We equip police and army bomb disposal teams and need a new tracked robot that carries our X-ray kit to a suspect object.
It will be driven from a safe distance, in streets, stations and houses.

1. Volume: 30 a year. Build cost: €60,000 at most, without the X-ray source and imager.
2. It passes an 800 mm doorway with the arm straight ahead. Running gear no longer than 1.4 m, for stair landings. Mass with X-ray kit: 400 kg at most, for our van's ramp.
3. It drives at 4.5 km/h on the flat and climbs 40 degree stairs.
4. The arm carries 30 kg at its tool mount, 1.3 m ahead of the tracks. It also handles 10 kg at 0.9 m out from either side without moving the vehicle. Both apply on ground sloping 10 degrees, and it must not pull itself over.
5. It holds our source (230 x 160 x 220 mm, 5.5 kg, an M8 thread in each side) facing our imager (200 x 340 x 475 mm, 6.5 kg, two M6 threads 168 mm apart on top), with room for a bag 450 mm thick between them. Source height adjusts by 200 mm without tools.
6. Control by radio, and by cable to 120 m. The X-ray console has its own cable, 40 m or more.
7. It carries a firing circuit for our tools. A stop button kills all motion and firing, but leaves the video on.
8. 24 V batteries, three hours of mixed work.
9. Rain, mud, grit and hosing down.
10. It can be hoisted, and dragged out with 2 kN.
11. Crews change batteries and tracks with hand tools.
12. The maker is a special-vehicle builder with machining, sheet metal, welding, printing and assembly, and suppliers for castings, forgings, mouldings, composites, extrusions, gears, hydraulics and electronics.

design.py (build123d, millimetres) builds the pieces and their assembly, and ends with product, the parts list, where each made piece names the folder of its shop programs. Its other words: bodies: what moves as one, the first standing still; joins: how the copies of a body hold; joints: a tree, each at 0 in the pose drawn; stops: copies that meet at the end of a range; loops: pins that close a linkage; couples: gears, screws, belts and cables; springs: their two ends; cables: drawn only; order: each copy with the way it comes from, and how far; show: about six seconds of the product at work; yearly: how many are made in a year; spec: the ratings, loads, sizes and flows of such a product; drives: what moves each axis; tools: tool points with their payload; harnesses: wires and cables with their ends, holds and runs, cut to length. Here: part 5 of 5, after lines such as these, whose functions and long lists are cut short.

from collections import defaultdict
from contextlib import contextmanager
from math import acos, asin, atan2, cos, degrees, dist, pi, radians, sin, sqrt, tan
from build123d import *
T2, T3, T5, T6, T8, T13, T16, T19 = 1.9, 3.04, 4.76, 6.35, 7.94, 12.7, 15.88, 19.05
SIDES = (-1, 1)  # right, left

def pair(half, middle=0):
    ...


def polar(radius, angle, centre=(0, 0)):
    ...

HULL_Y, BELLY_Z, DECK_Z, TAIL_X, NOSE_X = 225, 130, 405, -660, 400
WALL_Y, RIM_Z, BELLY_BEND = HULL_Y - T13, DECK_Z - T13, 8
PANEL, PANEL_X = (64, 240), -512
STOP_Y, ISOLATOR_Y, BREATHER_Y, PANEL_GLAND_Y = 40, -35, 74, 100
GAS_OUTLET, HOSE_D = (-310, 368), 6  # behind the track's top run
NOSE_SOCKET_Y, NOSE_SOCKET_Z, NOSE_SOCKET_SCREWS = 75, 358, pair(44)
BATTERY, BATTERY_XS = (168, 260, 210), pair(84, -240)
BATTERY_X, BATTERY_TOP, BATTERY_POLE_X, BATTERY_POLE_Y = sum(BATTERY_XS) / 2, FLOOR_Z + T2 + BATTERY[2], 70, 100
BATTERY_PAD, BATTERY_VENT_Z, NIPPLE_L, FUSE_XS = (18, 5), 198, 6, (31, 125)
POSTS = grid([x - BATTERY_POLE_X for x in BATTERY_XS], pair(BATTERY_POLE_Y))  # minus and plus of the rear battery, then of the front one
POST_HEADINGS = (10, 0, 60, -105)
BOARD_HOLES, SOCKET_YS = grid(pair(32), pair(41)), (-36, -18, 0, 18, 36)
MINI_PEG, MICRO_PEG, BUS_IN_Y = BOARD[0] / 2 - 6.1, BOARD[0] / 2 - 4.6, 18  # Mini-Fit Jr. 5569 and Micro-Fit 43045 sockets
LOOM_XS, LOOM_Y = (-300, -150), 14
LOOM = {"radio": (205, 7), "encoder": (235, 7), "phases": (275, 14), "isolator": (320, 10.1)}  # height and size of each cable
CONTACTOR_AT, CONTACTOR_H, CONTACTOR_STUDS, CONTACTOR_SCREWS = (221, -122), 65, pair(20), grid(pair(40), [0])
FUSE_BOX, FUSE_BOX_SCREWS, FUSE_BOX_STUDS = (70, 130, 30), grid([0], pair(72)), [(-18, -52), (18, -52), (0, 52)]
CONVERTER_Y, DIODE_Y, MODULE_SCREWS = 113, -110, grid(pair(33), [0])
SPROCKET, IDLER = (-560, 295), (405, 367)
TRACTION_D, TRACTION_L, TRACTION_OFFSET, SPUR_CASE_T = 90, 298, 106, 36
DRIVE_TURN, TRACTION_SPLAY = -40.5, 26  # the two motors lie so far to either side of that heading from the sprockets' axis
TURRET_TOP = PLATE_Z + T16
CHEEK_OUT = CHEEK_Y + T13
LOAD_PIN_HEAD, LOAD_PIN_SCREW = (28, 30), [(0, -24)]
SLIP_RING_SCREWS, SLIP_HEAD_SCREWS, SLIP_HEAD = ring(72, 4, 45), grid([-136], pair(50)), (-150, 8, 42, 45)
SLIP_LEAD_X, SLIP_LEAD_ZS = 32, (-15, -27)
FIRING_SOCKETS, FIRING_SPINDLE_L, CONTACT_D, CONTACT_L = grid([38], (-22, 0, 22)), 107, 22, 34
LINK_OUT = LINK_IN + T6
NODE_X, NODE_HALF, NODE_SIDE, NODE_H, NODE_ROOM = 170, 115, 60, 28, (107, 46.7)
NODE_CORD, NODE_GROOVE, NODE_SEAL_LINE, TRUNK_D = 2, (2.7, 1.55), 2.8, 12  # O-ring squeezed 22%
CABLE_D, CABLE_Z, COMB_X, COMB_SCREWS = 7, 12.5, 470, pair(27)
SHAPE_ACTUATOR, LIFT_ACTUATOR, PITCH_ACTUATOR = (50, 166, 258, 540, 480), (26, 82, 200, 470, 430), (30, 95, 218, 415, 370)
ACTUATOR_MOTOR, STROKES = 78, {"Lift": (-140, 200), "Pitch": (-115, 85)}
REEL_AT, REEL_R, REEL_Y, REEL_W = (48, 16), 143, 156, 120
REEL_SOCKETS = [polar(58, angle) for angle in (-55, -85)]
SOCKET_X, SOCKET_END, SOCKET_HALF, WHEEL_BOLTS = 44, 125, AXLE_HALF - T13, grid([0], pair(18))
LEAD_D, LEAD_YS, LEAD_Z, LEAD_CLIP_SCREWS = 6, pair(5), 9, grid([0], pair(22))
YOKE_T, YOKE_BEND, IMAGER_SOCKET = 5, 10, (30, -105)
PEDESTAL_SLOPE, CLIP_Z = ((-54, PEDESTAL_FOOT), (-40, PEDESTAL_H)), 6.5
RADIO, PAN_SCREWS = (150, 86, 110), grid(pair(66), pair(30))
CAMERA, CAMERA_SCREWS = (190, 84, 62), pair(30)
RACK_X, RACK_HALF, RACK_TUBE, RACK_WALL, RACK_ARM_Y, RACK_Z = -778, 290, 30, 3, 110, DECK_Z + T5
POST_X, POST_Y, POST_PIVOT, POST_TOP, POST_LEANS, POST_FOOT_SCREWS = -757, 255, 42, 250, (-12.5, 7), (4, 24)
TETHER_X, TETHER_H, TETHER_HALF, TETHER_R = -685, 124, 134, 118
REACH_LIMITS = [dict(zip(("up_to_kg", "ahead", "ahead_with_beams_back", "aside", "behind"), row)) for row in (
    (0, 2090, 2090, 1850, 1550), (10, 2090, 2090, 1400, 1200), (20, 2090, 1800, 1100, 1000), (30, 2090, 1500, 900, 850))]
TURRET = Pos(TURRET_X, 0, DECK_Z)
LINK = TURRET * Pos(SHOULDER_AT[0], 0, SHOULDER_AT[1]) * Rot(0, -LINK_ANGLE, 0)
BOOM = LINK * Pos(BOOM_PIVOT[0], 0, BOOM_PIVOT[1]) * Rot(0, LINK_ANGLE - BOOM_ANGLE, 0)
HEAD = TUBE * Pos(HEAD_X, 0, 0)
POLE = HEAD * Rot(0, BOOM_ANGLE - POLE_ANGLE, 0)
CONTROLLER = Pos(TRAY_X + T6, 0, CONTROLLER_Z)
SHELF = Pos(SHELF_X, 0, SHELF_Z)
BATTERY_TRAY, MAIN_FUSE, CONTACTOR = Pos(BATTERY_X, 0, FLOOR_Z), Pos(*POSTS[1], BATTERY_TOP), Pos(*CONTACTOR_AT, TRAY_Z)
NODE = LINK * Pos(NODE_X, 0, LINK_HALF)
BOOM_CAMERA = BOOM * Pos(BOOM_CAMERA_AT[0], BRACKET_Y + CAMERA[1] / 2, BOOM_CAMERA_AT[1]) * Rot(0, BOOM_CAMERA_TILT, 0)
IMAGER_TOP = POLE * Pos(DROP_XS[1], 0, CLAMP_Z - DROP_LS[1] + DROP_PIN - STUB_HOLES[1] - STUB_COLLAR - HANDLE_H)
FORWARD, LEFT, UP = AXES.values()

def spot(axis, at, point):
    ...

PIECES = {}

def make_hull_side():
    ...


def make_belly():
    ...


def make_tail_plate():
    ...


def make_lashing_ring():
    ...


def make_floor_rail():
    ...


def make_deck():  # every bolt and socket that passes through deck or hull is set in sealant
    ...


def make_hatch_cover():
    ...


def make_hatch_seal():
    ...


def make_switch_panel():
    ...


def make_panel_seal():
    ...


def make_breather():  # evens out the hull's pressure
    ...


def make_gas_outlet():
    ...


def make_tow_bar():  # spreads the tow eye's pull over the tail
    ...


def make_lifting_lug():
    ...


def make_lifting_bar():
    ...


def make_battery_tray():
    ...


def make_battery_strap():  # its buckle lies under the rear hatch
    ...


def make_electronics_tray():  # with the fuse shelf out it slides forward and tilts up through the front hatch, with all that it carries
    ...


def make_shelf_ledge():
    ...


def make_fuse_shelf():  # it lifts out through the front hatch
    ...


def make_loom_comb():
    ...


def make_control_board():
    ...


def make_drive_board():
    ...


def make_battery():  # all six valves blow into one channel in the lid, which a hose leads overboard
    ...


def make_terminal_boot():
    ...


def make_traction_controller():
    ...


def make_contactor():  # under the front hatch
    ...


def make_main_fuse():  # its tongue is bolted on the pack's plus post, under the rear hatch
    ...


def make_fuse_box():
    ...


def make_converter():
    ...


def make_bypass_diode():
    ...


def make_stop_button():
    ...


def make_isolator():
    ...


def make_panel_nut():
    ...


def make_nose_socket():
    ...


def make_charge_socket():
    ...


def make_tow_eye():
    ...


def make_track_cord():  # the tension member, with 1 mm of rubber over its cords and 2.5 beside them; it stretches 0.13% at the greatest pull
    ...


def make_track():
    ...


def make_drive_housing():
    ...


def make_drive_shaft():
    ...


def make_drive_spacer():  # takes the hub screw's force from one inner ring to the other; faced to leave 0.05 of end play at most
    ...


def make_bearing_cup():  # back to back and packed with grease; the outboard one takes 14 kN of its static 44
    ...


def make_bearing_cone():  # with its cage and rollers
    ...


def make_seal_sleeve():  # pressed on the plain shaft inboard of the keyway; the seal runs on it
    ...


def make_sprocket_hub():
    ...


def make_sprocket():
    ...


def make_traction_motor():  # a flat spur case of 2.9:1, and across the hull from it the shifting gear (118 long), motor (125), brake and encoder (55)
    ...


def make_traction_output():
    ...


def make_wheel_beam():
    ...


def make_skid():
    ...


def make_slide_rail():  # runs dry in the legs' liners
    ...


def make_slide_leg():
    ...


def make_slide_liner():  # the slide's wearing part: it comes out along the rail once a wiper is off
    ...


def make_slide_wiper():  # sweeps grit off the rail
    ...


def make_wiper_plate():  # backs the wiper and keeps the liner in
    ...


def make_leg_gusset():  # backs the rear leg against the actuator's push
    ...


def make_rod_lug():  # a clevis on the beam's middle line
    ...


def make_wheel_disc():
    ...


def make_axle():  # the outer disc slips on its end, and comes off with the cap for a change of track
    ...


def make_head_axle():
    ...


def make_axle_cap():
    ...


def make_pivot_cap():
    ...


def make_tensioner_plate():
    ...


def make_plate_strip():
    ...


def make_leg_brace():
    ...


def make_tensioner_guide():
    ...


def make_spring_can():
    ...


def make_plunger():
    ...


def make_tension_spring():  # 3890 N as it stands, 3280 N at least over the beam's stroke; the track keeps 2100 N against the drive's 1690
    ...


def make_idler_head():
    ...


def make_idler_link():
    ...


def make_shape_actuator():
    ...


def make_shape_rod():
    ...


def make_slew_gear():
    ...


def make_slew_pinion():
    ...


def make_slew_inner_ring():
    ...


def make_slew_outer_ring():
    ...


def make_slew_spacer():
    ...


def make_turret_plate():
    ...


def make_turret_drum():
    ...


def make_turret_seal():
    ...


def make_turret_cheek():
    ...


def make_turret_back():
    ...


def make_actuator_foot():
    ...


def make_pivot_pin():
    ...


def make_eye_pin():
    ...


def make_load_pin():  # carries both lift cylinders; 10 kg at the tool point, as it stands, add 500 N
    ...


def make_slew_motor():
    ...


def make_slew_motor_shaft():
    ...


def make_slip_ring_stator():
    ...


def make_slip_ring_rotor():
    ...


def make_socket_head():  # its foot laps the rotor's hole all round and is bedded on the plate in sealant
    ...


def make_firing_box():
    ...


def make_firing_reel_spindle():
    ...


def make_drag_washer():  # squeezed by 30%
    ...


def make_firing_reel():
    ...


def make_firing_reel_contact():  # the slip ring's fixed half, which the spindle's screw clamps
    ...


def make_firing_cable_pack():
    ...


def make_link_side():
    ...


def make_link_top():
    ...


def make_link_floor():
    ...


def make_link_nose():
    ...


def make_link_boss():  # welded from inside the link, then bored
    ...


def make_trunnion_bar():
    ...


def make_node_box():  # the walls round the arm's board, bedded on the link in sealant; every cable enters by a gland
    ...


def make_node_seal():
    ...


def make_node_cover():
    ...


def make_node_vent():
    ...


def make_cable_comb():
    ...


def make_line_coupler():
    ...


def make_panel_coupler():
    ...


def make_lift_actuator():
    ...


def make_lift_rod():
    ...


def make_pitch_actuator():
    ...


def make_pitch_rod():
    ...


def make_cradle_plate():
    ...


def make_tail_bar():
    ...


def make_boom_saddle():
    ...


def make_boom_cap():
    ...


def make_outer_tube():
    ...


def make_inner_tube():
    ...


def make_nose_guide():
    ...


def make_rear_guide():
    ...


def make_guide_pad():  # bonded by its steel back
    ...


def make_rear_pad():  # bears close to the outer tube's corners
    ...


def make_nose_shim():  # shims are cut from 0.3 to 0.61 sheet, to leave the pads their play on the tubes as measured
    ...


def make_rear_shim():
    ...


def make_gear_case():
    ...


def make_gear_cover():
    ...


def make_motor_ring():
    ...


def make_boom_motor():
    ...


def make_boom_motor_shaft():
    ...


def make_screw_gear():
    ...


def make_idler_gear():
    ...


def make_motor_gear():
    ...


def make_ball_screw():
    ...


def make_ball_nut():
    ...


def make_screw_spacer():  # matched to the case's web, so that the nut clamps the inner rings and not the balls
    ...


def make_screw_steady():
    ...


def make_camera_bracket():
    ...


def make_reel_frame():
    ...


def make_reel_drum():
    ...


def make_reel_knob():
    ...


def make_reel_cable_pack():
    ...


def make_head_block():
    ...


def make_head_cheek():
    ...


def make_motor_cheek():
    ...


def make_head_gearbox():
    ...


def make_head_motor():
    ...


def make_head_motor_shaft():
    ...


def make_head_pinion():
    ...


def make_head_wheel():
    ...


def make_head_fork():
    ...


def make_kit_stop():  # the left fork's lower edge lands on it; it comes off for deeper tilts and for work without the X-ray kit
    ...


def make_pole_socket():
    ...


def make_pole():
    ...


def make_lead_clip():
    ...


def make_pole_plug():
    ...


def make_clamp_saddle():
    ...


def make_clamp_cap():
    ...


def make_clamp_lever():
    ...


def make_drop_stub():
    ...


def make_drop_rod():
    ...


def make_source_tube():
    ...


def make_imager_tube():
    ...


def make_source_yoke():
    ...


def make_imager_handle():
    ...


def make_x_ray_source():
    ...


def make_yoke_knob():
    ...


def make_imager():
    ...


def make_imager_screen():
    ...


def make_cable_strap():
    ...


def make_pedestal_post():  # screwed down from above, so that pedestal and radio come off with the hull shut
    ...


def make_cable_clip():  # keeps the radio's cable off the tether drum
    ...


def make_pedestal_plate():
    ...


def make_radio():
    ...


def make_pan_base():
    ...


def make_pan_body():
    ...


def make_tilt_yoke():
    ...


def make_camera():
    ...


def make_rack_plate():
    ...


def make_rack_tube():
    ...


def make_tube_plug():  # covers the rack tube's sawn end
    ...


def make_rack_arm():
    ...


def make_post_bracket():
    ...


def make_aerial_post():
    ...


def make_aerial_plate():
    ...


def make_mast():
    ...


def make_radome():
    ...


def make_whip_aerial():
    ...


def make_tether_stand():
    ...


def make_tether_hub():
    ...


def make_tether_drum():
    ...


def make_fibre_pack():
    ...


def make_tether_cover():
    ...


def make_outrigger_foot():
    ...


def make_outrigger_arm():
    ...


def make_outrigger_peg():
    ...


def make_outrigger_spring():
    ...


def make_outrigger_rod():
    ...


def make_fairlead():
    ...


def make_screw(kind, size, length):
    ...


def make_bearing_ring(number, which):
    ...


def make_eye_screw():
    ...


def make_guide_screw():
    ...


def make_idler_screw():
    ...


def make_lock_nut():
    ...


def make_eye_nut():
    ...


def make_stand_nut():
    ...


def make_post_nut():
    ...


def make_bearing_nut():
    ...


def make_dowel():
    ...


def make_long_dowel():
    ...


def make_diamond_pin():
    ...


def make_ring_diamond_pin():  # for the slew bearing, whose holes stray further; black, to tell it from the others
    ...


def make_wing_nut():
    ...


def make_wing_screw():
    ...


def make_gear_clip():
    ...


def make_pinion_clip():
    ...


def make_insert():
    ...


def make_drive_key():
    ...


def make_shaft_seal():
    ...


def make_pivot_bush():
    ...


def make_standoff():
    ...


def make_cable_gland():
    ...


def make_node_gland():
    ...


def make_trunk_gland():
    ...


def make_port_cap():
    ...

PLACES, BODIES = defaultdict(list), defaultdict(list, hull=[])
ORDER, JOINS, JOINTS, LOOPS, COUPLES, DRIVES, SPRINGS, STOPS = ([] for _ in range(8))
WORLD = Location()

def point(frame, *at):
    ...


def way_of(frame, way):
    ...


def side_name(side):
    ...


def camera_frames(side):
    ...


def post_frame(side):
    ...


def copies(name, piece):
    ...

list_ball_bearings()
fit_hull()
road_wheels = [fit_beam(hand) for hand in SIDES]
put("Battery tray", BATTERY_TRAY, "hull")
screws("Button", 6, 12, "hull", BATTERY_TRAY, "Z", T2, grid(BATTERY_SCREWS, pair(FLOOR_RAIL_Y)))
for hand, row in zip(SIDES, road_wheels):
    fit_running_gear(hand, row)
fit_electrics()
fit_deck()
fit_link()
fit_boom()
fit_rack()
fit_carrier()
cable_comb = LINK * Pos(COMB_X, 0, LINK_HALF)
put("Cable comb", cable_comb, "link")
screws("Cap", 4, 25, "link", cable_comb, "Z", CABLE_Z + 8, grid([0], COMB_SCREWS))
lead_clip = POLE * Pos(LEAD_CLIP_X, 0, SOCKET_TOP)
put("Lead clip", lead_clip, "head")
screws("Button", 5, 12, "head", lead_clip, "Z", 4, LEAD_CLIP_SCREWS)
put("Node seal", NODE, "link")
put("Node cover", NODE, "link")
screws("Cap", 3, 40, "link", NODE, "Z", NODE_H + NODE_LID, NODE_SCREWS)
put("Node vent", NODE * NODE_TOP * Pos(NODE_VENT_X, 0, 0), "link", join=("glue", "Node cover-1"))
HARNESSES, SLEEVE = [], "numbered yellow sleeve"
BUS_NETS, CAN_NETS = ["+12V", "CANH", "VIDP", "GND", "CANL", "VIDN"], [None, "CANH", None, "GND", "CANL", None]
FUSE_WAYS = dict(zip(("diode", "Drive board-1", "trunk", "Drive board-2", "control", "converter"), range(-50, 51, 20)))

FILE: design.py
CAMERA_LEAD = {"kind": "5x0.25 robot cable", "d": 5, "amps": 0.5}
CONTROL, NODE_BOARD, TUB_WIRED, DECK_WIRED, ARM_WIRED = "Control board-1", "Drive board-3", "Post nut-1", "@deck", "Reel frame-1"


def motor_nets(k):
    return ["LOOP", f"POT{k}", f"BRAKE{k}", f"A{k}", "GND", f"B{k}"]

def cores_of(nets, colours, amps, first=1):
    return [[net, str(pin), str(pin), colour, load] for pin, (net, colour, load) in enumerate(zip(nets, colours, amps), first) if net]


def branch(feed, *video):
    """The nets of a bus socket of the control board that has its own fuse; the video pair may have another name at the cable's far end."""
    plus, minus = (">".join(name + pole for name in video) for pole in "PN")
    return [feed, "CANH", plus, "GND", "CANL", minus]


def bus_cores(nets=BUS_NETS, amps=0.5, first=1):
    return cores_of(nets, ("orange", "yellow", "white", "brown", "green", "blue"), 2 * (amps, 0.1, 0.1), first)


def bus(nets=BUS_NETS, amps=0.5):
    return {"kind": "3x2x0.34 twisted pair screened robot cable", "d": CABLE_D, "cores": bus_cores(nets, amps)}


def motor_cable(k, amps):
    cores = cores_of(motor_nets(k), ("orange", "white", "yellow", "red 1 mm2", "black", "blue 1 mm2"), (0.1, 0.1, 0.4, amps, 0.4, amps))
    return {"kind": "3x2x0.34 twisted pair screened robot cable", "d": CABLE_D, "cores": cores}  # the power cores are 1 mm2


def end(copy, by, frame, at, out, **more):
    return {"on": copy, "by": by, "at": point(frame, *at), "out": way_of(frame, Vector(out).normalized()), "keyed": SLEEVE, **more}


def stud(copy, at, out, row=UP):
    return end(copy, "ring M6", WORLD, at, out, row=row)


def socket_of(board, number, **more):
    return {"board": board, "ref": f"J{number}", "fitted_in_place": True, "keyed": SLEEVE, **more}


def power_socket(board):
    return socket_of(board, 7, mm2=4)  # XT60, soldered


def fused(way):
    """A fuse's terminal and the one of the negative bus beside it."""
    return end("Fuse box-1", "screw", SHELF, (-FUSE_BOX[0] / 2, FUSE_WAYS[way], 12), -FORWARD, row=LEFT, pitch=8)


def two_wires(plus, size, amps, pins=(1, 2), minus="GND"):
    return [[plus, "a.1", f"b.{pins[0]}", f"{size} red", amps], [minus, "a.2", f"b.{pins[1]}", f"{size} black", amps]]


def held(copy, frame, at, along):
    return {"by": copy, "at": point(frame, *at), "along": way_of(frame, along)}


def gland(number, sign=1, name="Cable gland"):
    return held(f"{name}-{number}", PLACES[name][number - 1], (0, 0, 7), UP * sign)


def along_wall(side, which, way):
    """The two wall combs of that side in the order of a run that goes forward (1) or back (-1), and the length between them."""
    holds = [held(f"Loom comb-{k}", WORLD, (x, side * (WALL_Y - LOOM_Y), LOOM[which][0]), FORWARD * way) for k, x in enumerate(LOOM_XS, 2 + side)]
    return [holds[0], LOOM_XS[1] - LOOM_XS[0] + 1, holds[1]][::way]


def harness(name, after, *runs, braided=False, **conductors):
    """Runs list their ends, holds, free lengths and points in turn; the ends are named a, b, c as they come. braided: sleeved against a plate's edge."""
    ends, holds = {}, {}

    def named(item):
        if not isinstance(item, dict):
            return item
        table, fresh = (holds, f"h{len(holds) + 1}") if "along" in item and item.get("by") != "strip" else (ends, "abcd"[len(ends) % 4])
        key = next((k for k, v in table.items() if v is item), fresh)
        table[key] = item
        return key

    runs = [[named(item) for item in run] for run in runs]
    runs = [{"via": run, "cover": "braid"} if braided else run for run in runs]
    HARNESSES.append({"name": name, "after": after, "runs": runs, "ends": ends, "holds": holds, **conductors})


def cable(name, after, kind, *run, braided=False):
    harness(name, after, run, braided=braided, cables=[{**kind, "from": "a", "to": "b"}])


def battery_cable(name, net, *run, after=TUB_WIRED):
    harness(name, after, run, wires=[[net, "a.1", "b.1", f"35 mm2 flex {'black' if net == 'GND' else 'red'}", 75]])


def coil(body, diameter, turns, *through):
    """Points and headings of a heat-set coil round a line, four to a turn."""
    line, steps = Edge.make_spline([Vector(p) for p in through]), 4 * turns
    planes = [Plane(line @ (k / steps), x_dir=LEFT.cross(line % (k / steps)), z_dir=line % (k / steps)).location * Rot(0, 0, 90 * k) for k in range(steps + 1)]
    return [passing(body, plane, (diameter / 2, 0, 0), (0, pi * diameter, line.length / turns)) for plane in planes]


def passing(body, frame, at, way):
    return [body, point(frame, *at), way_of(frame, Vector(way).normalized())]


def wire_power():
    posts = [stud(f"Battery-{1 + k // 2}", (*post, BATTERY_TOP + BATTERY_PAD[1]), (*polar(1, angle), 0)) for k, (post, angle) in enumerate(zip(POSTS, POST_HEADINGS))]
    isolator = [stud("Isolator-1", (PANEL_X, y, DECK_Z - 26), FORWARD, -UP) for y in pair(16, ISOLATOR_Y)]
    switched, live = (tuple(point(CONTACTOR, x, 0, CONTACTOR_H)) for x in CONTACTOR_STUDS)
    plus, minus = (tuple(point(CONTROLLER, 48, y, 30)) for y in pair(65))
    fuse = [end("Main fuse-1", "screw", MAIN_FUSE, (FUSE_XS[1] - 14, 16 * side, 14), LEFT * side) for side in SIDES]
    battery_cable("Battery link", "MIDDLE", posts[3], 275, (-275, -45, 369), posts[0])
    battery_cable("Battery minus", "GND", posts[2], 370, (-140, 35, 370), (-20, 68, 374), stud("Traction controller-1", minus, UP, FORWARD))
    battery_cable("Isolator feed", "FUSED", fuse[0], 275, (-320, 15, 378), (-420, -15, 380), isolator[1])
    battery_cable("Isolator return", "BATTERY", stud("Contactor-1", live, -LEFT), 470, (215, -190, 255), (120, -192, 305), *along_wall(-1, "isolator", -1), 295, (-440, -150, 335), isolator[0])
    battery_cable("Traction feed", "+24V", stud("Contactor-1", switched, -FORWARD), 250, (55, -145, 262), stud("Traction controller-1", plus, -LEFT, FORWARD))
    bars = [stud("Fuse box-1", tuple(point(SHELF, *p, FUSE_BOX[2])), out) for p, out in zip(FUSE_BOX_STUDS, ((-1, -0.3, 0), (-0.6, -1, 0), (-1, 0.2, 0)))]
    battery_cable("Drive bus", "+24V", stud("Contactor-1", switched, (-0.4, 1, 0)), 190, (195, -62, 280), bars[0])
    battery_cable("Logic bus", "BATTERY", stud("Contactor-1", live, (1, -0.7, 0)), 245, (295, -172, 270), (298, -135, 322), bars[1])
    battery_cable("Negative bus", "GND", stud("Traction controller-1", minus, LEFT, FORWARD), 330, (70, 122, 302), (190, 85, 312), bars[2])
    converter = lambda y: end("Converter-1", "lead", SHELF, (-27, CONVERTER_Y + y, 18), -FORWARD, row=LEFT, pitch=4)
    harness("Converter feed", TUB_WIRED, [fused("converter"), 105, (245, 75, 295), converter(-16)], wires=two_wires("BATTERY", "AWG16", 6))
    harness("Bypass", TUB_WIRED, [fused("diode"), 120, (240, -80, 285), end("Bypass diode-1", "lead", SHELF, (-27, DIODE_Y, 12), -FORWARD, row=LEFT, pitch=14)],
            wires=two_wires("BATTERY", "4 mm2 silicone", 20, minus="+24V"))
    supply = socket_of(CONTROL, 8)
    harness("Board supply", TUB_WIRED, [supply, 335, (85, 112, 178), (200, 70, 262), fused("control")], [supply, 350, (85, 125, 170), (215, 130, 262), converter(16)],
            wires=[["LOGIC", "a.1", "b.1", "AWG18 orange", 1], ["GND", "a.3", "b.2", "AWG16 black", 1],
                   ["+12V", "a.2", "c.1", "AWG16 yellow", 6], ["GND", "a.4", "c.2", "AWG16 black", 6]])
    charger = end("Charge socket-1", "lead", WORLD, (NOSE_X - 10, NOSE_SOCKET_Y, NOSE_SOCKET_Z), -FORWARD, row=LEFT, pitch=7)
    harness("Charging", TUB_WIRED, [charger, 590, (290, 130, 350), (100, 195, 330), along_wall(1, "isolator", -1)[0], 195, (-255, 175, 335), fuse[1]],
            [charger, 90, end("Fuse box-1", "screw", SHELF, (24, 55, FUSE_BOX[2] - 5), UP)],
            wires=[["CHARGE", "a.1", "b.1", "4 mm2 silicone red", 20], ["GND", "a.2", "c.1", "4 mm2 silicone black", 20]])
    for n, side in enumerate(SIDES, 1):
        nipple = end(f"Battery-{n}", "fitting", PLACES["Battery"][n - 1], (BATTERY_POLE_X, -side * (BATTERY[1] / 2 + NIPPLE_L), BATTERY_VENT_Z), LEFT * -side)
        cable(f"{side_name(side).capitalize()} gas hose", TUB_WIRED, {"kind": "PU hose 6x4", "d": HOSE_D}, nipple, 125,
              end(f"Gas outlet-{n}", "fitting", PLACES["Gas outlet"][n - 1], (0, 0, -T13 - NIPPLE_L), -UP))
    stop = socket_of(CONTROL, 1)
    contact = lambda depth: end("Stop button-1", "ferrule", WORLD, (PANEL_X + 9.5, STOP_Y, DECK_Z - depth), FORWARD, row=LEFT, pitch=5)
    harness("Stop circuit", TUB_WIRED, [stop, 230, end("Contactor-1", "spade 4.8", CONTACTOR, (-32, 0, 25), -FORWARD, row=LEFT, pitch=12)],
            [stop, 800, (0, -140, 180), (-300, -142, 215), (-400, -142, 320), (-440, -60, 335), contact(38)],
            wires=[["LOGIC", "a.1", "c.1", "AWG20 yellow", 0.4], ["STOP", "a.2", "c.2", "AWG20 yellow", 0.4],
                   ["STOP", "a.3", "b.1", "AWG20 violet", 0.4], ["COIL", "a.4", "b.2", "AWG20 grey", 0.4]])
    panel = lambda by, y: end("Traction controller-1", by, CONTROLLER, (42, y, -30), FORWARD, row=LEFT)
    harness("Torque off", TUB_WIRED, [panel("Micro-Fit 2x1", 45), 760, (30, 95, 225), (-60, 142, 195), (-300, 142, 215), (-400, 142, 320), (-440, 90, 345), contact(28)],
            wires=[[net, f"a.{pin}", f"b.{pin}", "AWG20 blue", 0.1] for pin, net in enumerate(("ENABLE", "ENABLED"), 1)])
    cable("Traction bus", TUB_WIRED, bus(CAN_NETS, 0.1), socket_of(CONTROL, 5), 290, (30, 125, 175), (75, 100, 205), (70, 30, 240), panel("Micro-Fit 2x3", 0))


def slip_lead(y, tier=0, **more):
    return end("Slip ring stator-1", "lead", TURRET, (SLIP_LEAD_X, y, SLIP_LEAD_ZS[tier] - T13), FORWARD, **more)


def wire_side(side):
    name, n = side_name(side).capitalize(), 1 + (side > 0)
    board, out, radio = f"Drive board-{n}", LEFT * side, f"Radio-{n}"
    far = side_name(-side).capitalize()  # the other track's motor ends at this wall
    tail = polar(TRACTION_OFFSET, DRIVE_TURN - side * TRACTION_SPLAY, SPROCKET)
    motor_lead = lambda angle: end(f"Traction motor-{3 - n}", "lead", Pos(tail[0], side * 152, tail[1]) * Rot(0, -angle, 0), (TRACTION_D / 2 - 3, 0, 0), (1, side * 0.5, 0))
    via = lambda *points: [(x, side * y, z) for x, y, z in points]
    phases = {"kind": "3x10 flex cable", "d": 14, "cores": [[net, str(k), str(k), colour, 35] for k, (net, colour) in enumerate(zip("UVW", ("brown", "black", "grey")), 1)]}
    cable(f"{far} phases", TUB_WIRED, phases, motor_lead(5), (130, 210)[side > 0],
          *along_wall(side, "phases", 1), 215, *via((-50, 175, 275)), end("Traction controller-1", "screw", CONTROLLER, (24, side * 84, 0), out, row=UP, pitch=10))
    signals = {"kind": "7x0.34 robot cable", "d": CABLE_D, "cores": cores_of(["+5V", "GND", "HALL1", "HALL2", "HALL3", "BRAKE", "SHIFT"],
               ("red", "black", "yellow", "green", "blue", "white", "grey"), (0.1, 1.5, 0.1, 0.1, 0.1, 0.7, 0.7))}
    cable(f"{far} encoder", TUB_WIRED, signals, motor_lead(-20), (135, 205)[side > 0],
          *along_wall(side, "encoder", 1), 200, *via((-45, 160, 232)), end("Traction controller-1", "Mini-Fit 2x4", CONTROLLER, (24, side * 84, -42), out, row=FORWARD))
    harness(f"{name} board feed", TUB_WIRED, [fused(board), 270, *via((180, 42, 240), (88, 52, 195)), power_socket(board)], wires=two_wires("+24V", "4 mm2 silicone", 22, (2, 1)))
    cable(f"{name} board bus", TUB_WIRED, bus(branch("BOOM>+12V", "ARM", "VID")) if side > 0 else bus(CAN_NETS, 0.1), socket_of(CONTROL, 4 * n - 1), 420,
          *via((40, 128, 200), (40, 70, 236)), (38, side * 30 + BUS_IN_Y - 15, 205), socket_of(board, 1), braided=side > 0)
    outer, next_in = (1, 2) if side < 0 else (4, 3)
    cable(f"{name} shape", TUB_WIRED, motor_cable(outer, 6), socket_of(board, 2 + outer), 550, *via((295, 125, 200), (235, 172, 195), (100, 160, 210), (-20, 140, 243)), gland(n), 155,
          *via((-85, 298, 248)), end(f"Shape actuator-{n}", "lead", PLACES["Shape actuator"][n - 1], (SHAPE_ACTUATOR[2], 0, ACTUATOR_MOTOR), FORWARD))
    cable(f"{name} lift feed", DECK_WIRED, motor_cable(next_in, 6.8), socket_of(board, 2 + next_in), 430, *via((288, 68, 215), (150, 35, 340)), slip_lead(side * 15))
    lift = PLACES["Lift actuator"][n - 1]
    cable(f"{name} lift", ARM_WIRED, motor_cable(next_in, 6.8), end("Socket head-1", "M12 power 6", TURRET, (-134, side * SLIP_HEAD[2], TURRET_TOP + 26), out), 610,
          *[point(TURRET, *p) for p in via((-90, 140, 118), (0, 150, 160), (70, 148, 168), (140, 135, 118), (250, 110, 170))],
          end(f"Lift actuator-{n}", "lead", lift, (LIFT_ACTUATOR[2] - 6, side * 30.5, ACTUATOR_MOTOR), (-0.6, side, 0)))
    foot, (base, tilt, camera) = PLACES["Radio"][n - 1], camera_frames(side)
    port = lambda by, y, z: end(radio, by, foot, (-RADIO[0] / 2 - 10, side * y, z), -FORWARD)
    clip = held(f"Cable clip-{n}", PLACES["Cable clip"][n - 1], (0, 0, CLIP_Z), -side * FORWARD)
    cable(f"{name} radio", "@switch panel", bus(branch(f"RADIO{n}", "LEFT" if side > 0 else "VID"), 2.4), socket_of(CONTROL, 4 * n - 2), 260, *via((-10, 160, 175)),
          *along_wall(side, "radio", -1), 375, *via((-430, 195, 250), (-480, 175, 330)), gland(2 + n), 175,
          *via((-520, 145, 472)), clip, 230, *via((-712, 205, 480)), port("M12 power 6", -20, 32))
    cable(f"{name} pan", ARM_WIRED, bus(amps=1.4), port("M12 8", 20, 78), 480, *via((-705, 296, 568), (-640, 326, 558), (-466, 307, 550), (-426, 267, 590)),
          end(f"Pan base-{n}", "lead", base, (65, 0, 10), FORWARD))
    cable(f"{name} camera", ARM_WIRED, CAMERA_LEAD, end(f"Camera-{n}", "M12 5", camera, (6 - CAMERA[0] / 2, 8, 4), -FORWARD, exit=-out), 330,
          *via((-626, 162, 790), (-636, 162, 690)), end(f"Pan body-{n}", "M12 5", base, (-58, 0, 56), -FORWARD, exit=-out))
    post = post_frame(side)
    cable(f"{name} aerial", "@tether", {"kind": "coax", "d": 5, "amps": 0.1}, end(("Mast-1", "Whip aerial-1")[side > 0], "lead", post, (0, -12 * side, POST_TOP + 20), -out), 265,
          *via((-750, 195, 650)), port("BNC", -20, 78))


def wire_turret():
    rear, top = SLIP_HEAD[0], TURRET_TOP + SLIP_HEAD[3]
    plug = lambda at, out, by="M12 power 6", **more: end("Socket head-1", by, TURRET, at, out, **more)
    via = lambda *points: [point(TURRET, *p) for p in points]
    cable("Slew feed", DECK_WIRED, motor_cable(4, 6.3), socket_of("Drive board-1", 6), 425, (288, -16, 215), (150, -10, 340), slip_lead(-5))
    harness("Trunk feed", DECK_WIRED, [fused("trunk"), 290, (140, -10, 345), slip_lead(-9, 1, row=LEFT, pitch=6)], wires=two_wires("+24V", "4 mm2 silicone", 22))
    cable("Trunk bus", DECK_WIRED, bus(), socket_of("Drive board-2", 2), 425, (290, 48, 205), (150, 15, 330), slip_lead(5))
    harness("Arming", DECK_WIRED, [socket_of("Drive board-2", 3), 395, (280, 16, 205), (150, 8, 320), slip_lead(10, 1, row=LEFT, pitch=3)],
            wires=[["BRAKE1>ARMED", "a.3", "b.1", "AWG20 pink", 1], ["GND", "a.5", "b.2", "AWG20 black", 1]])
    cable("Nose", TUB_WIRED, bus(branch("NOSE", "AUX")), socket_of(CONTROL, 4), 600, (95, -150, 168), (240, -195, 175), (325, -195, 270), (325, -135, 352),
          end("Nose socket-1", "lead", WORLD, (NOSE_X - 10, -NOSE_SOCKET_Y, NOSE_SOCKET_Z), -FORWARD))
    cable("Slew motor", ARM_WIRED, motor_cable(4, 6.3), plug((-15, 0, top), UP), 245, *via((20, 20, 222), (50, 85, 160)),
          end("Slew motor-1", "lead", PLACES["Slew motor"][0], (0, 165, 36), LEFT))
    firing = {"kind": "2x2x0.34 twisted pair screened robot cable", "d": 6, "cores": cores_of(["ARMED", "CANH", "GND", "CANL"], ("pink", "yellow", "brown", "green"), (1, 0.1, 1, 0.1))}
    cable("Firing box", ARM_WIRED, firing, plug((rear, -22, TURRET_TOP + 22), -FORWARD, "M12 4"), 315, *via((-228, -65, 112), (-165, -125, 135), (-75, -130, 140)),
          end("Firing box-1", "lead", PLACES["Firing box"][0], (6, -58, -38), -UP))
    line = {"kind": "2x0.5 twisted pair screened cable", "d": 5, "cores": cores_of(["LINE1", "LINE2"], ("red", "black"), (2, 2))}
    cable("Firing line", ARM_WIRED, line, end("Firing box-1", "M8 3", PLACES["Firing box"][0], spot("Y", -46, FIRING_SOCKETS[2]), -LEFT), 225, *via((15, -215, 285), (40, -205, 345)),
          end("Firing reel contact-1", "lead", PLACES["Firing reel contact"][0], (CONTACT_D / 2, 0, 20), FORWARD))
    weighing = {**firing, "cores": cores_of(["+12V", "GND", "CANH", "CANL"], ("orange", "brown", "yellow", "green"), 4 * [0.1], 2)}  # pins as in CiA 303-1
    cable("Load pin", ARM_WIRED, weighing, plug((-132, 25, top), UP, "M12 5", exit=LEFT), 350, *via((-100, 112, 145), (-20, 108, 98), (55, 100, 100)),
          end("Load pin-1", "lead", PLACES["Load pin"][0] * Rot(0, 0, 225), (LOAD_PIN_HEAD[0] / 2, 0, -LINK_OUT - 22), FORWARD))
    split = {"by": "strip", "body": "link", "at": point(NODE, 3 - NODE_ROOM[0], 0, NODE_H / 2), "along": way_of(NODE, FORWARD)}
    power, pairs = cores_of(["GND", "+24V"], ("black 4 mm2", "red 4 mm2"), (22, 22)), bus_cores(first=3)
    harness("Trunk", ARM_WIRED, [plug((rear, 16, TURRET_TOP + 21), -FORWARD, "M23 8", exit=UP, amps=28, mm2=4), 455, *via((-215, 10, 250), (-160, 4, 345)), gland(1, -1, "Trunk gland"), 18, split],
            [split, 30, power_socket(NODE_BOARD)], [split, 43, socket_of(NODE_BOARD, 1)],
            cables=[{"kind": "8x0.34 robot cable", "d": TRUNK_D, "from": "a", "to": "b", "cores": power + pairs}],  # a hybrid of two power cores and three screened pairs
            wires=[[net, f"b.{pin}", f"c.{pin}", f"4 mm2 flex {colour.split()[0]}", amps] for net, pin, _, colour, amps in power]
            + [[net, f"b.{pin}", f"d.{k}", f"0.34 mm2 flex {colour}", amps] for k, (net, pin, _, colour, amps) in enumerate(pairs, 1)])
    cable("Tether", "@tether", {"kind": "fibre", "d": 3}, end("Tether hub-1", "lead", WORLD, (TETHER_X - 40, -122, RACK_Z + TETHER_H + 65), -LEFT), 210, (-740, -205, 570),
          end("Radio-1", "LC", PLACES["Radio"][0], (-RADIO[0] / 2 - 10, -20, 32), -FORWARD))


def comb(y):
    return held("Cable comb-1", cable_comb, (0, y, CABLE_Z), FORWARD)


def node_outlet(number, y):
    """From a socket of the arm's board out through the gland in front of it."""
    return socket_of(NODE_BOARD, number), 51 if y else 55, gland(SOCKET_YS.index(y) + 1, name="Node gland")


def wire_arm():
    via = lambda *points: [point(LINK, *p) for p in points]
    for n, (side, k) in enumerate(zip(SIDES, (2, 4)), 1):
        y, case = SOCKET_YS[1 if side < 0 else 4], PLACES["Pitch actuator"][n - 1]
        cable(f"{side_name(side).capitalize()} pitch", ARM_WIRED, motor_cable(k, 4.2), *node_outlet(2 + k, y), 348,
              *via((400, side * 50, 125), (455, side * 95, 150)), end(f"Pitch actuator-{n}", "lead", case, (PITCH_ACTUATOR[2], 0, ACTUATOR_MOTOR), FORWARD))
    cable("Boom motor", ARM_WIRED, motor_cable(1, 6.3), *node_outlet(3, SOCKET_YS[0]), 186, comb(SOCKET_YS[1]), 410, *via((530, -14, 100), (560, -60, 105), (530, -100, 70)),
          end("Line coupler-1", "lead", PLACES["Line coupler"][0], (45, -11, 0), FORWARD))
    cable("Boom camera", ARM_WIRED, bus(), *node_outlet(2, 0), 190, *via((390, 8, 88)), comb(SOCKET_YS[3]), 615, (340, 30, 1150), (330, 95, 1250), (315, 105, 1420), (345, 95, 1530),
          end("Camera-3", "M12 8", BOOM_CAMERA, (6 - CAMERA[0] / 2, 8, 4), -FORWARD))
    cable("Head motor", ARM_WIRED, motor_cable(3, 5.5), *node_outlet(5, SOCKET_YS[3]), 186, comb(0), 235, *via((555, 0, 57)),
          end("Panel coupler-1", "lead", PLACES["Panel coupler"][0], (0, 0, -8), -UP))
    hub = lambda by, k: end("Reel frame-1", by, PLACES["Reel frame"][0], (*REEL_SOCKETS[k], REEL_Y - CHEEK_OUT + REEL_W + 18), UP)
    over = lambda k: held("Lead clip-1", lead_clip, (0, LEAD_YS[k], LEAD_Z), FORWARD)
    cable("Imager", "@imager", {"kind": "grey flex imager cable", "d": LEAD_D, "amps": 1}, hub("M12 8", 0), 1540,
          (560, -360, 1130), (680, -250, 900), (880, -160, 900), (1020, -110, 1200), (1075, -45, 1350), over(1), 1530,
          (1285, -62, 1305), (1320, -60, 944), (1416, -60, 748), (1586, -60, 672), (1781, -70, 733), (1900, -90, 880), (1990, -105, 962),
          end("Imager-1", "M12 8", IMAGER_TOP, (*IMAGER_SOCKET, 12), UP))
    cable("Source trigger", "@imager", {"kind": "flex trigger cable", "d": LEAD_D, "amps": 0.5}, hub("M12 5", 1), 1640,
          (490, -365, 1100), (540, -280, 850), (720, -200, 770), (930, -130, 860), (1010, -115, 1100), (1065, -60, 1335), over(0), 1130,
          (1235, -85, 1300), (1150, -60, 902), (1053, -55, 669), (1030, -42, 500),
          end("X ray source-1", "M12 5", PLACES["X ray source"][0], (-141, -35, 76), -FORWARD))


wire_power()
for hand in SIDES:
    wire_side(hand)
wire_turret()
wire_arm()

# The two coiled cables are bought heat-set, with their plugs. They carry the boom and head motors' three pairs on from the couplers.
COILS = [{"d": 7, "finish": "black rubber", "through": [
             passing("link", PLACES["Line coupler"][0], (-45, -11, 0), -FORWARD),
             *coil("link", 28, 26, (118, -95, 925), (115, -125, 895), (135, -150, 888), (175, -160, 934), (188, -163, 1020), (184, -163, 1100)),
             *coil("right pitch case", 28, 8, (183, -163, 1110), (180, -163, 1190), (178, -160, 1275))[1:],
             passing("boom", PLACES["Boom motor"][0], (0, 0, 205), -UP)]},
         {"d": 9, "finish": "black rubber", "through": [
             passing("link", PLACES["Panel coupler"][0], (0, 0, 42), UP),
             *coil("link", 56, 22, (575, 0, 1030), (574, 0, 850), (580, 5, 700), (640, 45, 642), (702, 85, 700), (710, 90, 800)),
             *coil("link", 56, 11, (711, 90, 808), (716, 92, 1000), (722, 95, 1200))[1:],
             passing("slider", HEAD, (-215, 60, 70), (0.5, -0.3, 1)), passing("slider", HEAD, (-120, -25, 160), (1, -0.7, 0)),
             passing("slider", HEAD, (-70, -55, 114), -UP)]}]

# The thick coil hangs round a limp core, which keeps its turns in line
COIL_CORE = {"d": 20, "finish": "black rubber", "through": [passing("link", WORLD, at, way) for at, way in (
    ((575, 0, 1030), -UP), ((574, 0, 850), -UP), ((580, 5, 700), (0.3, 0.2, -1)), ((640, 45, 642), (1, 0.65, 0)), ((702, 85, 700), (0.3, 0.2, 1)),
    ((711, 90, 808), UP), ((722, 95, 1200), UP))]}
# The reel's line pays off past the boom's tail and runs on to the X-ray console; its first metre is drawn
REEL_LINE = {"d": LEAD_D, "finish": "#8b8d93 plastic", "through": [
    passing("boom", BOOM, (REEL_AT[0] - 48, -REEL_Y - REEL_W / 2, REEL_AT[1] - 77), (-1, 0, 0.62)), passing("boom", BOOM, (-120, -190, 5), (-1, 0.4, 0.35)),
    passing("boom", BOOM, (-300, -120, 28), (-1, 0.3, 0)), passing("boom", BOOM, (-600, -68, 10), (-1, 0, -0.2)), passing("boom", BOOM, (-900, -60, -90), (-1, 0, -0.45))]}

if __name__ == "__main__":
    assembly = Compound(children=[
        *copies("Belly", make_belly()),  # Belly
        *copies("Tow bar", make_tow_bar()),  # Tow bar
        *copies("Fuse shelf", make_fuse_shelf()),  # Fuse shelf
        *copies("Shelf ledge", make_shelf_ledge()),  # Shelf ledge
        *copies("Floor rail", make_floor_rail()),  # Floor rail
        *copies("Hull side", make_hull_side()),  # Hull side
        *copies("Cable gland", make_cable_gland()),  # Cable gland
        *copies("Gas outlet", make_gas_outlet()),  # Gas outlet
        *copies("Loom comb", make_loom_comb()),  # Loom comb
        *copies("Nose socket", make_nose_socket()),  # Nose socket
        *copies("Charge socket", make_charge_socket()),  # Charge socket
        *copies("Tow eye", make_tow_eye()),  # Tow eye
        *copies("Tail plate", make_tail_plate()),  # Tail plate
        *copies("Lashing ring", make_lashing_ring()),  # Lashing ring
        *copies("Drive housing", make_drive_housing()),  # Drive housing
        *copies("Bearing 30206 outer", make_bearing_cup()),  # Bearing 30206 outer
        *copies("Bearing 30206 inner", make_bearing_cone()),  # Bearing 30206 inner
        *copies("Drive spacer", make_drive_spacer()),  # Drive spacer
        *copies("Shaft seal", make_shaft_seal()),  # Shaft seal
        *copies("Drive shaft", make_drive_shaft()),  # Drive shaft
        *copies("Seal sleeve", make_seal_sleeve()),  # Seal sleeve
        *copies("Drive key", make_drive_key()),  # Drive key
        *copies("Traction motor", make_traction_motor()),  # Traction motor
        *copies("Traction output", make_traction_output()),  # Traction output
        *copies("Sprocket hub", make_sprocket_hub()),  # Sprocket hub
        *copies("Pivot cap", make_pivot_cap()),  # Pivot cap
        *copies("Wheel beam", make_wheel_beam()),  # Wheel beam
        *copies("Slide rail", make_slide_rail()),  # Slide rail
        *copies("Long dowel", make_long_dowel()),  # Long dowel
        *copies("Rod lug", make_rod_lug()),  # Rod lug
        *copies("Skid", make_skid()),  # Skid
        *copies("Slide leg", make_slide_leg()),  # Slide leg
        *copies("Slide liner", make_slide_liner()),  # Slide liner
        *copies("Slide wiper", make_slide_wiper()),  # Slide wiper
        *copies("Wiper plate", make_wiper_plate()),  # Wiper plate
        *copies("Bearing 6004 outer", make_bearing_ring("6004", "outer")),  # Bearing 6004 outer
        *copies("Bearing 6004 inner", make_bearing_ring("6004", "inner")),  # Bearing 6004 inner
        *copies("Axle", make_axle()),  # Axle
        *copies("Wheel disc", make_wheel_disc()),  # Wheel disc
        *copies("Leg gusset", make_leg_gusset()),  # Leg gusset
        *copies("Tensioner plate", make_tensioner_plate()),  # Tensioner plate
        *copies("Plate strip", make_plate_strip()),  # Plate strip
        *copies("Leg brace", make_leg_brace()),  # Leg brace
        *copies("Idler head", make_idler_head()),  # Idler head
        *copies("Plunger", make_plunger()),  # Plunger
        *copies("Idler link", make_idler_link()),  # Idler link
        *copies("Tensioner guide", make_tensioner_guide()),  # Tensioner guide
        *copies("Guide screw", make_guide_screw()),  # Guide screw
        *copies("Tension spring", make_tension_spring()),  # Tension spring
        *copies("Spring can", make_spring_can()),  # Spring can
        *copies("Shape actuator", make_shape_actuator()),  # Shape actuator
        *copies("Shape rod", make_shape_rod()),  # Shape rod
        *copies("Eye screw", make_eye_screw()),  # Eye screw
        *copies("Eye nut", make_eye_nut()),  # Eye nut
        *copies("Track cord", make_track_cord()),  # Track cord
        *copies("Track", make_track()),  # Track
        *copies("Sprocket", make_sprocket()),  # Sprocket
        *copies("Axle cap", make_axle_cap()),  # Axle cap
        *copies("Electronics tray", make_electronics_tray()),  # Electronics tray
        *copies("Standoff", make_standoff()),  # Standoff
        *copies("Control board", make_control_board()),  # Control board
        *copies("Drive board", make_drive_board()),  # Drive board
        *copies("Traction controller", make_traction_controller()),  # Traction controller
        *copies("Contactor", make_contactor()),  # Contactor
        *copies("Main fuse", make_main_fuse()),  # Main fuse
        *copies("Fuse box", make_fuse_box()),  # Fuse box
        *copies("Converter", make_converter()),  # Converter
        *copies("Bypass diode", make_bypass_diode()),  # Bypass diode
        *copies("Battery tray", make_battery_tray()),  # Battery tray
        *copies("Battery", make_battery()),  # Battery
        *copies("Battery strap", make_battery_strap()),  # Battery strap

        *copies("Post nut", make_post_nut()),  # Post nut
        *copies("Terminal boot", make_terminal_boot()),  # Terminal boot
        *copies("Deck", make_deck()),  # Deck
        *copies("Lifting lug", make_lifting_lug()),  # Lifting lug
        *copies("Dowel", make_dowel()),  # Dowel
        *copies("Diamond pin", make_diamond_pin()),  # Diamond pin
        *copies("Ring diamond pin", make_ring_diamond_pin()),  # Ring diamond pin
        *copies("Slew gear", make_slew_gear()),  # Slew gear
        *copies("Turret plate", make_turret_plate()),  # Turret plate
        *copies("Slew motor", make_slew_motor()),  # Slew motor
        *copies("Slew motor shaft", make_slew_motor_shaft()),  # Slew motor shaft
        *copies("Turret cheek", make_turret_cheek()),  # Turret cheek
        *copies("Actuator foot", make_actuator_foot()),  # Actuator foot
        *copies("Slew spacer", make_slew_spacer()),  # Slew spacer
        *copies("Slew outer ring", make_slew_outer_ring()),  # Slew outer ring
        *copies("Slew inner ring", make_slew_inner_ring()),  # Slew inner ring
        *copies("Slew pinion", make_slew_pinion()),  # Slew pinion
        *copies("Turret drum", make_turret_drum()),  # Turret drum
        *copies("Turret seal", make_turret_seal()),  # Turret seal
        *copies("Slip ring stator", make_slip_ring_stator()),  # Slip ring stator
        *copies("Slip ring rotor", make_slip_ring_rotor()),  # Slip ring rotor
        *copies("Socket head", make_socket_head()),  # Socket head
        *copies("Turret back", make_turret_back()),  # Turret back
        *copies("Pedestal post", make_pedestal_post()),  # Pedestal post
        *copies("Cable clip", make_cable_clip()),  # Cable clip
        *copies("Radio", make_radio()),  # Radio
        *copies("Pedestal plate", make_pedestal_plate()),  # Pedestal plate
        *copies("Pan base", make_pan_base()),  # Pan base
        *copies("Pan body", make_pan_body()),  # Pan body
        *copies("Tilt yoke", make_tilt_yoke()),  # Tilt yoke
        *copies("Camera", make_camera()),  # Camera
        *copies("Switch panel", make_switch_panel()),  # Switch panel
        *copies("Panel seal", make_panel_seal()),  # Panel seal
        *copies("Breather", make_breather()),  # Breather
        *copies("Stop button", make_stop_button()),  # Stop button
        *copies("Panel nut", make_panel_nut()),  # Panel nut
        *copies("Isolator", make_isolator()),  # Isolator
        *copies("Hatch cover", make_hatch_cover()),  # Hatch cover
        *copies("Hatch seal", make_hatch_seal()),  # Hatch seal
        *copies("Lifting bar", make_lifting_bar()),  # Lifting bar
        *copies("Lift actuator", make_lift_actuator()),  # Lift actuator
        *copies("Lift rod", make_lift_rod()),  # Lift rod
        *copies("Eye pin", make_eye_pin()),  # Eye pin
        *copies("Load pin", make_load_pin()),  # Load pin
        *copies("Link top", make_link_top()),  # Link top
        *copies("Link side", make_link_side()),  # Link side
        *copies("Link boss", make_link_boss()),  # Link boss
        *copies("Trunnion bar", make_trunnion_bar()),  # Trunnion bar
        *copies("Link floor", make_link_floor()),  # Link floor
        *copies("Link nose", make_link_nose()),  # Link nose
        *copies("Panel coupler", make_panel_coupler()),  # Panel coupler
        *copies("Line coupler", make_line_coupler()),  # Line coupler
        *copies("Pivot bush", make_pivot_bush()),  # Pivot bush
        *copies("Node box", make_node_box()),  # Node box
        *copies("Node gland", make_node_gland()),  # Node gland
        *copies("Trunk gland", make_trunk_gland()),  # Trunk gland
        *copies("Port cap", make_port_cap()),  # Port cap
        *copies("Pivot pin", make_pivot_pin()),  # Pivot pin
        *copies("Firing box", make_firing_box()),  # Firing box
        *copies("Firing reel spindle", make_firing_reel_spindle()),  # Firing reel spindle
        *copies("Drag washer", make_drag_washer()),  # Drag washer
        *copies("Firing reel", make_firing_reel()),  # Firing reel
        *copies("Firing reel contact", make_firing_reel_contact()),  # Firing reel contact
        *copies("Firing cable pack", make_firing_cable_pack()),  # Firing cable pack
        *copies("Cradle plate", make_cradle_plate()),  # Cradle plate
        *copies("Tail bar", make_tail_bar()),  # Tail bar
        *copies("Boom saddle", make_boom_saddle()),  # Boom saddle
        *copies("Pitch actuator", make_pitch_actuator()),  # Pitch actuator
        *copies("Pitch rod", make_pitch_rod()),  # Pitch rod
        *copies("Outer tube", make_outer_tube()),  # Outer tube
        *copies("Rear guide", make_rear_guide()),  # Rear guide
        *copies("Guide pad", make_guide_pad()),  # Guide pad
        *copies("Rear pad", make_rear_pad()),  # Rear pad
        *copies("Nose shim", make_nose_shim()),  # Nose shim
        *copies("Rear shim", make_rear_shim()),  # Rear shim
        *copies("Ball screw", make_ball_screw()),  # Ball screw
        *copies("Ball nut", make_ball_nut()),  # Ball nut
        *copies("Screw steady", make_screw_steady()),  # Screw steady
        *copies("Lock nut", make_lock_nut()),  # Lock nut
        *copies("Inner tube", make_inner_tube()),  # Inner tube
        *copies("Nose guide", make_nose_guide()),  # Nose guide
        *copies("Gear case", make_gear_case()),  # Gear case
        *copies("Bearing 7001 outer", make_bearing_ring("7001", "outer")),  # Bearing 7001 outer
        *copies("Bearing 7001 inner", make_bearing_ring("7001", "inner")),  # Bearing 7001 inner
        *copies("Screw spacer", make_screw_spacer()),  # Screw spacer
        *copies("Bearing nut", make_bearing_nut()),  # Bearing nut
        *copies("Motor ring", make_motor_ring()),  # Motor ring
        *copies("Boom motor", make_boom_motor()),  # Boom motor
        *copies("Boom motor shaft", make_boom_motor_shaft()),  # Boom motor shaft
        *copies("Screw gear", make_screw_gear()),  # Screw gear
        *copies("Idler gear", make_idler_gear()),  # Idler gear
        *copies("Motor gear", make_motor_gear()),  # Motor gear
        *copies("Gear clip", make_gear_clip()),  # Gear clip
        *copies("Idler screw", make_idler_screw()),  # Idler screw
        *copies("Gear cover", make_gear_cover()),  # Gear cover
        *copies("Insert", make_insert()),  # Insert
        *copies("Head block", make_head_block()),  # Head block
        *copies("Motor cheek", make_motor_cheek()),  # Motor cheek
        *copies("Head gearbox", make_head_gearbox()),  # Head gearbox
        *copies("Head motor shaft", make_head_motor_shaft()),  # Head motor shaft
        *copies("Head motor", make_head_motor()),  # Head motor
        *copies("Head pinion", make_head_pinion()),  # Head pinion
        *copies("Head wheel", make_head_wheel()),  # Head wheel
        *copies("Pinion clip", make_pinion_clip()),  # Pinion clip
        *copies("Head cheek", make_head_cheek()),  # Head cheek
        *copies("Pole socket", make_pole_socket()),  # Pole socket
        *copies("Head fork", make_head_fork()),  # Head fork
        *copies("Kit stop", make_kit_stop()),  # Kit stop
        *copies("Head axle", make_head_axle()),  # Head axle
        *copies("Boom cap", make_boom_cap()),  # Boom cap
        *copies("Camera bracket", make_camera_bracket()),  # Camera bracket
        *copies("Reel frame", make_reel_frame()),  # Reel frame
        *copies("Reel drum", make_reel_drum()),  # Reel drum
        *copies("Reel cable pack", make_reel_cable_pack()),  # Reel cable pack
        *copies("Reel knob", make_reel_knob()),  # Reel knob
        *copies("Rack plate", make_rack_plate()),  # Rack plate
        *copies("Rack tube", make_rack_tube()),  # Rack tube
        *copies("Tube plug", make_tube_plug()),  # Tube plug
        *copies("Rack arm", make_rack_arm()),  # Rack arm
        *copies("Post bracket", make_post_bracket()),  # Post bracket
        *copies("Wing screw", make_wing_screw()),  # Wing screw
        *copies("Outrigger foot", make_outrigger_foot()),  # Outrigger foot
        *copies("Aerial post", make_aerial_post()),  # Aerial post
        *copies("Aerial plate", make_aerial_plate()),  # Aerial plate
        *copies("Mast", make_mast()),  # Mast
        *copies("Radome", make_radome()),  # Radome
        *copies("Whip aerial", make_whip_aerial()),  # Whip aerial
        *copies("Tether hub", make_tether_hub()),  # Tether hub
        *copies("Tether drum", make_tether_drum()),  # Tether drum
        *copies("Fibre pack", make_fibre_pack()),  # Fibre pack
        *copies("Tether cover", make_tether_cover()),  # Tether cover
        *copies("Tether stand", make_tether_stand()),  # Tether stand
        *copies("Stand nut", make_stand_nut()),  # Stand nut
        *copies("Outrigger arm", make_outrigger_arm()),  # Outrigger arm
        *copies("Outrigger peg", make_outrigger_peg()),  # Outrigger peg
        *copies("Outrigger spring", make_outrigger_spring()),  # Outrigger spring
        *copies("Outrigger rod", make_outrigger_rod()),  # Outrigger rod
        *copies("Fairlead", make_fairlead()),  # Fairlead
        *copies("Pole", make_pole()),  # Pole
        *copies("Pole plug", make_pole_plug()),  # Pole plug
        *copies("Cable strap", make_cable_strap()),  # Cable strap
        *copies("Clamp saddle", make_clamp_saddle()),  # Clamp saddle
        *copies("Drop stub", make_drop_stub()),  # Drop stub
        *copies("Source tube", make_source_tube()),  # Source tube
        *copies("Wing nut", make_wing_nut()),  # Wing nut
        *copies("Clamp cap", make_clamp_cap()),  # Clamp cap
        *copies("Clamp lever", make_clamp_lever()),  # Clamp lever
        *copies("Imager tube", make_imager_tube()),  # Imager tube
        *copies("Drop rod", make_drop_rod()),  # Drop rod
        *copies("Source yoke", make_source_yoke()),  # Source yoke
        *copies("X ray source", make_x_ray_source()),  # X ray source
        *copies("Yoke knob", make_yoke_knob()),  # Yoke knob
        *copies("Imager handle", make_imager_handle()),  # Imager handle
        *copies("Imager", make_imager()),  # Imager
        *copies("Imager screen", make_imager_screen()),  # Imager screen
        *copies("Cable comb", make_cable_comb()),  # Cable comb
        *copies("Lead clip", make_lead_clip()),  # Lead clip
        *copies("Node seal", make_node_seal()),  # Node seal
        *copies("Node cover", make_node_cover()),  # Node cover
        *copies("Node vent", make_node_vent()),  # Node vent
        *copies("Cap screw M4x10", make_screw("Cap", 4, 10)),  # Cap screw M4x10
        *copies("Cap screw M8x70", make_screw("Cap", 8, 70)),  # Cap screw M8x70
        *copies("Button screw M10x25", make_screw("Button", 10, 25)),  # Button screw M10x25
        *copies("Countersunk screw M8x25", make_screw("Countersunk", 8, 25)),  # Countersunk screw M8x25
        *copies("Cap screw M8x40", make_screw("Cap", 8, 40)),  # Cap screw M8x40
        *copies("Cap screw M8x30", make_screw("Cap", 8, 30)),  # Cap screw M8x30
        *copies("Button screw M8x35", make_screw("Button", 8, 35)),  # Button screw M8x35
        *copies("Cap screw M10x30", make_screw("Cap", 10, 30)),  # Cap screw M10x30
        *copies("Button screw M5x12", make_screw("Button", 5, 12)),  # Button screw M5x12
        *copies("Cap screw M5x40", make_screw("Cap", 5, 40)),  # Cap screw M5x40
        *copies("Button screw M8x20", make_screw("Button", 8, 20)),  # Button screw M8x20
        *copies("Cap screw M3x6", make_screw("Cap", 3, 6)),  # Cap screw M3x6
        *copies("Cap screw M5x12", make_screw("Cap", 5, 12)),  # Cap screw M5x12
        *copies("Button screw M6x16", make_screw("Button", 6, 16)),  # Button screw M6x16
        *copies("Button screw M6x12", make_screw("Button", 6, 12)),  # Button screw M6x12
        *copies("Cap screw M6x20", make_screw("Cap", 6, 20)),  # Cap screw M6x20
        *copies("Countersunk screw M8x35", make_screw("Countersunk", 8, 35)),  # Countersunk screw M8x35
        *copies("Cap screw M8x35", make_screw("Cap", 8, 35)),  # Cap screw M8x35
        *copies("Cap screw M4x25", make_screw("Cap", 4, 25)),  # Cap screw M4x25
        *copies("Cap screw M5x16", make_screw("Cap", 5, 16)),  # Cap screw M5x16
        *copies("Button screw M6x25", make_screw("Button", 6, 25)),  # Button screw M6x25
        *copies("Cap screw M6x80", make_screw("Cap", 6, 80)),  # Cap screw M6x80
        *copies("Countersunk screw M6x20", make_screw("Countersunk", 6, 20)),  # Countersunk screw M6x20
        *copies("Countersunk screw M6x25", make_screw("Countersunk", 6, 25)),  # Countersunk screw M6x25
        *copies("Button screw M8x25", make_screw("Button", 8, 25)),  # Button screw M8x25
        *copies("Cap screw M8x120", make_screw("Cap", 8, 120)),  # Cap screw M8x120
        *copies("Button screw M8x30", make_screw("Button", 8, 30)),  # Button screw M8x30
        *copies("Cap screw M5x25", make_screw("Cap", 5, 25)),  # Cap screw M5x25
        *copies("Button screw M4x16", make_screw("Button", 4, 16)),  # Button screw M4x16
        *copies("Button screw M3x5", make_screw("Button", 3, 5)),  # Button screw M3x5
        *copies("Button screw M3x6", make_screw("Button", 3, 6)),  # Button screw M3x6
        *copies("Cap screw M6x60", make_screw("Cap", 6, 60)),  # Cap screw M6x60
        *copies("Cap screw M4x20", make_screw("Cap", 4, 20)),  # Cap screw M4x20
        *copies("Button screw M8x16", make_screw("Button", 8, 16)),  # Button screw M8x16
        *copies("Cap screw M6x40", make_screw("Cap", 6, 40)),  # Cap screw M6x40
        *copies("Cap screw M8x20", make_screw("Cap", 8, 20)),  # Cap screw M8x20
        *copies("Button screw M6x30", make_screw("Button", 6, 30)),  # Button screw M6x30
        *copies("Cap screw M10x110", make_screw("Cap", 10, 110)),  # Cap screw M10x110
        *copies("Cap screw M10x20", make_screw("Cap", 10, 20)),  # Cap screw M10x20
        *copies("Cap screw M6x45", make_screw("Cap", 6, 45)),  # Cap screw M6x45
        *copies("Cap screw M6x30", make_screw("Cap", 6, 30)),  # Cap screw M6x30
        *copies("Button screw M10x20", make_screw("Button", 10, 20)),  # Button screw M10x20
        *copies("Button screw M5x10", make_screw("Button", 5, 10)),  # Button screw M5x10
        *copies("Cap screw M10x40", make_screw("Cap", 10, 40)),  # Cap screw M10x40
        *copies("Cap screw M3x40", make_screw("Cap", 3, 40)),  # Cap screw M3x40
    ])

product = {
    "name": "Tracked bomb disposal robot with X-ray carrier",
    "yearly": 30,
    "pieces": PIECES,
    "bodies": BODIES,
    "joins": JOINS,
    "joints": JOINTS,
    "loops": LOOPS,
    "couples": COUPLES,
    "stops": STOPS,
    "springs": SPRINGS,
    "drives": DRIVES,
    "tools": [{"on": "Pole socket-1", "at": point(POLE, SOCKET_END, 0, 0), "payload_kg": 30, "reach_limits": REACH_LIMITS}],
    "harnesses": HARNESSES,
    "cables": [*COILS, COIL_CORE, REEL_LINE],
    "order": ORDER,
    "show": [
        {"move": {"shoulder": 25, "boom pitch": -20, "head tilt": -8, "right pan": -40, "left pan": 40}, "seconds": 1.5},
        {"move": {"turret": 40, "right track": 360, "left track": 360, "right tilt": -20, "left tilt": -20}, "seconds": 1.5},
        {"move": {"telescope": 500, "right pan": 30}, "seconds": 1.5},
        {"move": {"shoulder": -5, "boom pitch": 5, "head tilt": -3.5}, "seconds": 1.5},
        {"move": {"telescope": 0, "turret": 0, "shoulder": 0, "boom pitch": 0, "head tilt": 0}, "seconds": 2},
    ],
    "spec": {"grams": 330000, "volts": 24, "run_hours": 3,
             "loads": [{"on": "Pole socket-1", "newtons": 300, "way": -UP}, {"on": "Tow eye-1", "newtons": 2000, "way": -FORWARD},
                       {"on": "Lifting bar-1", "newtons": 1650, "way": UP}]},
}
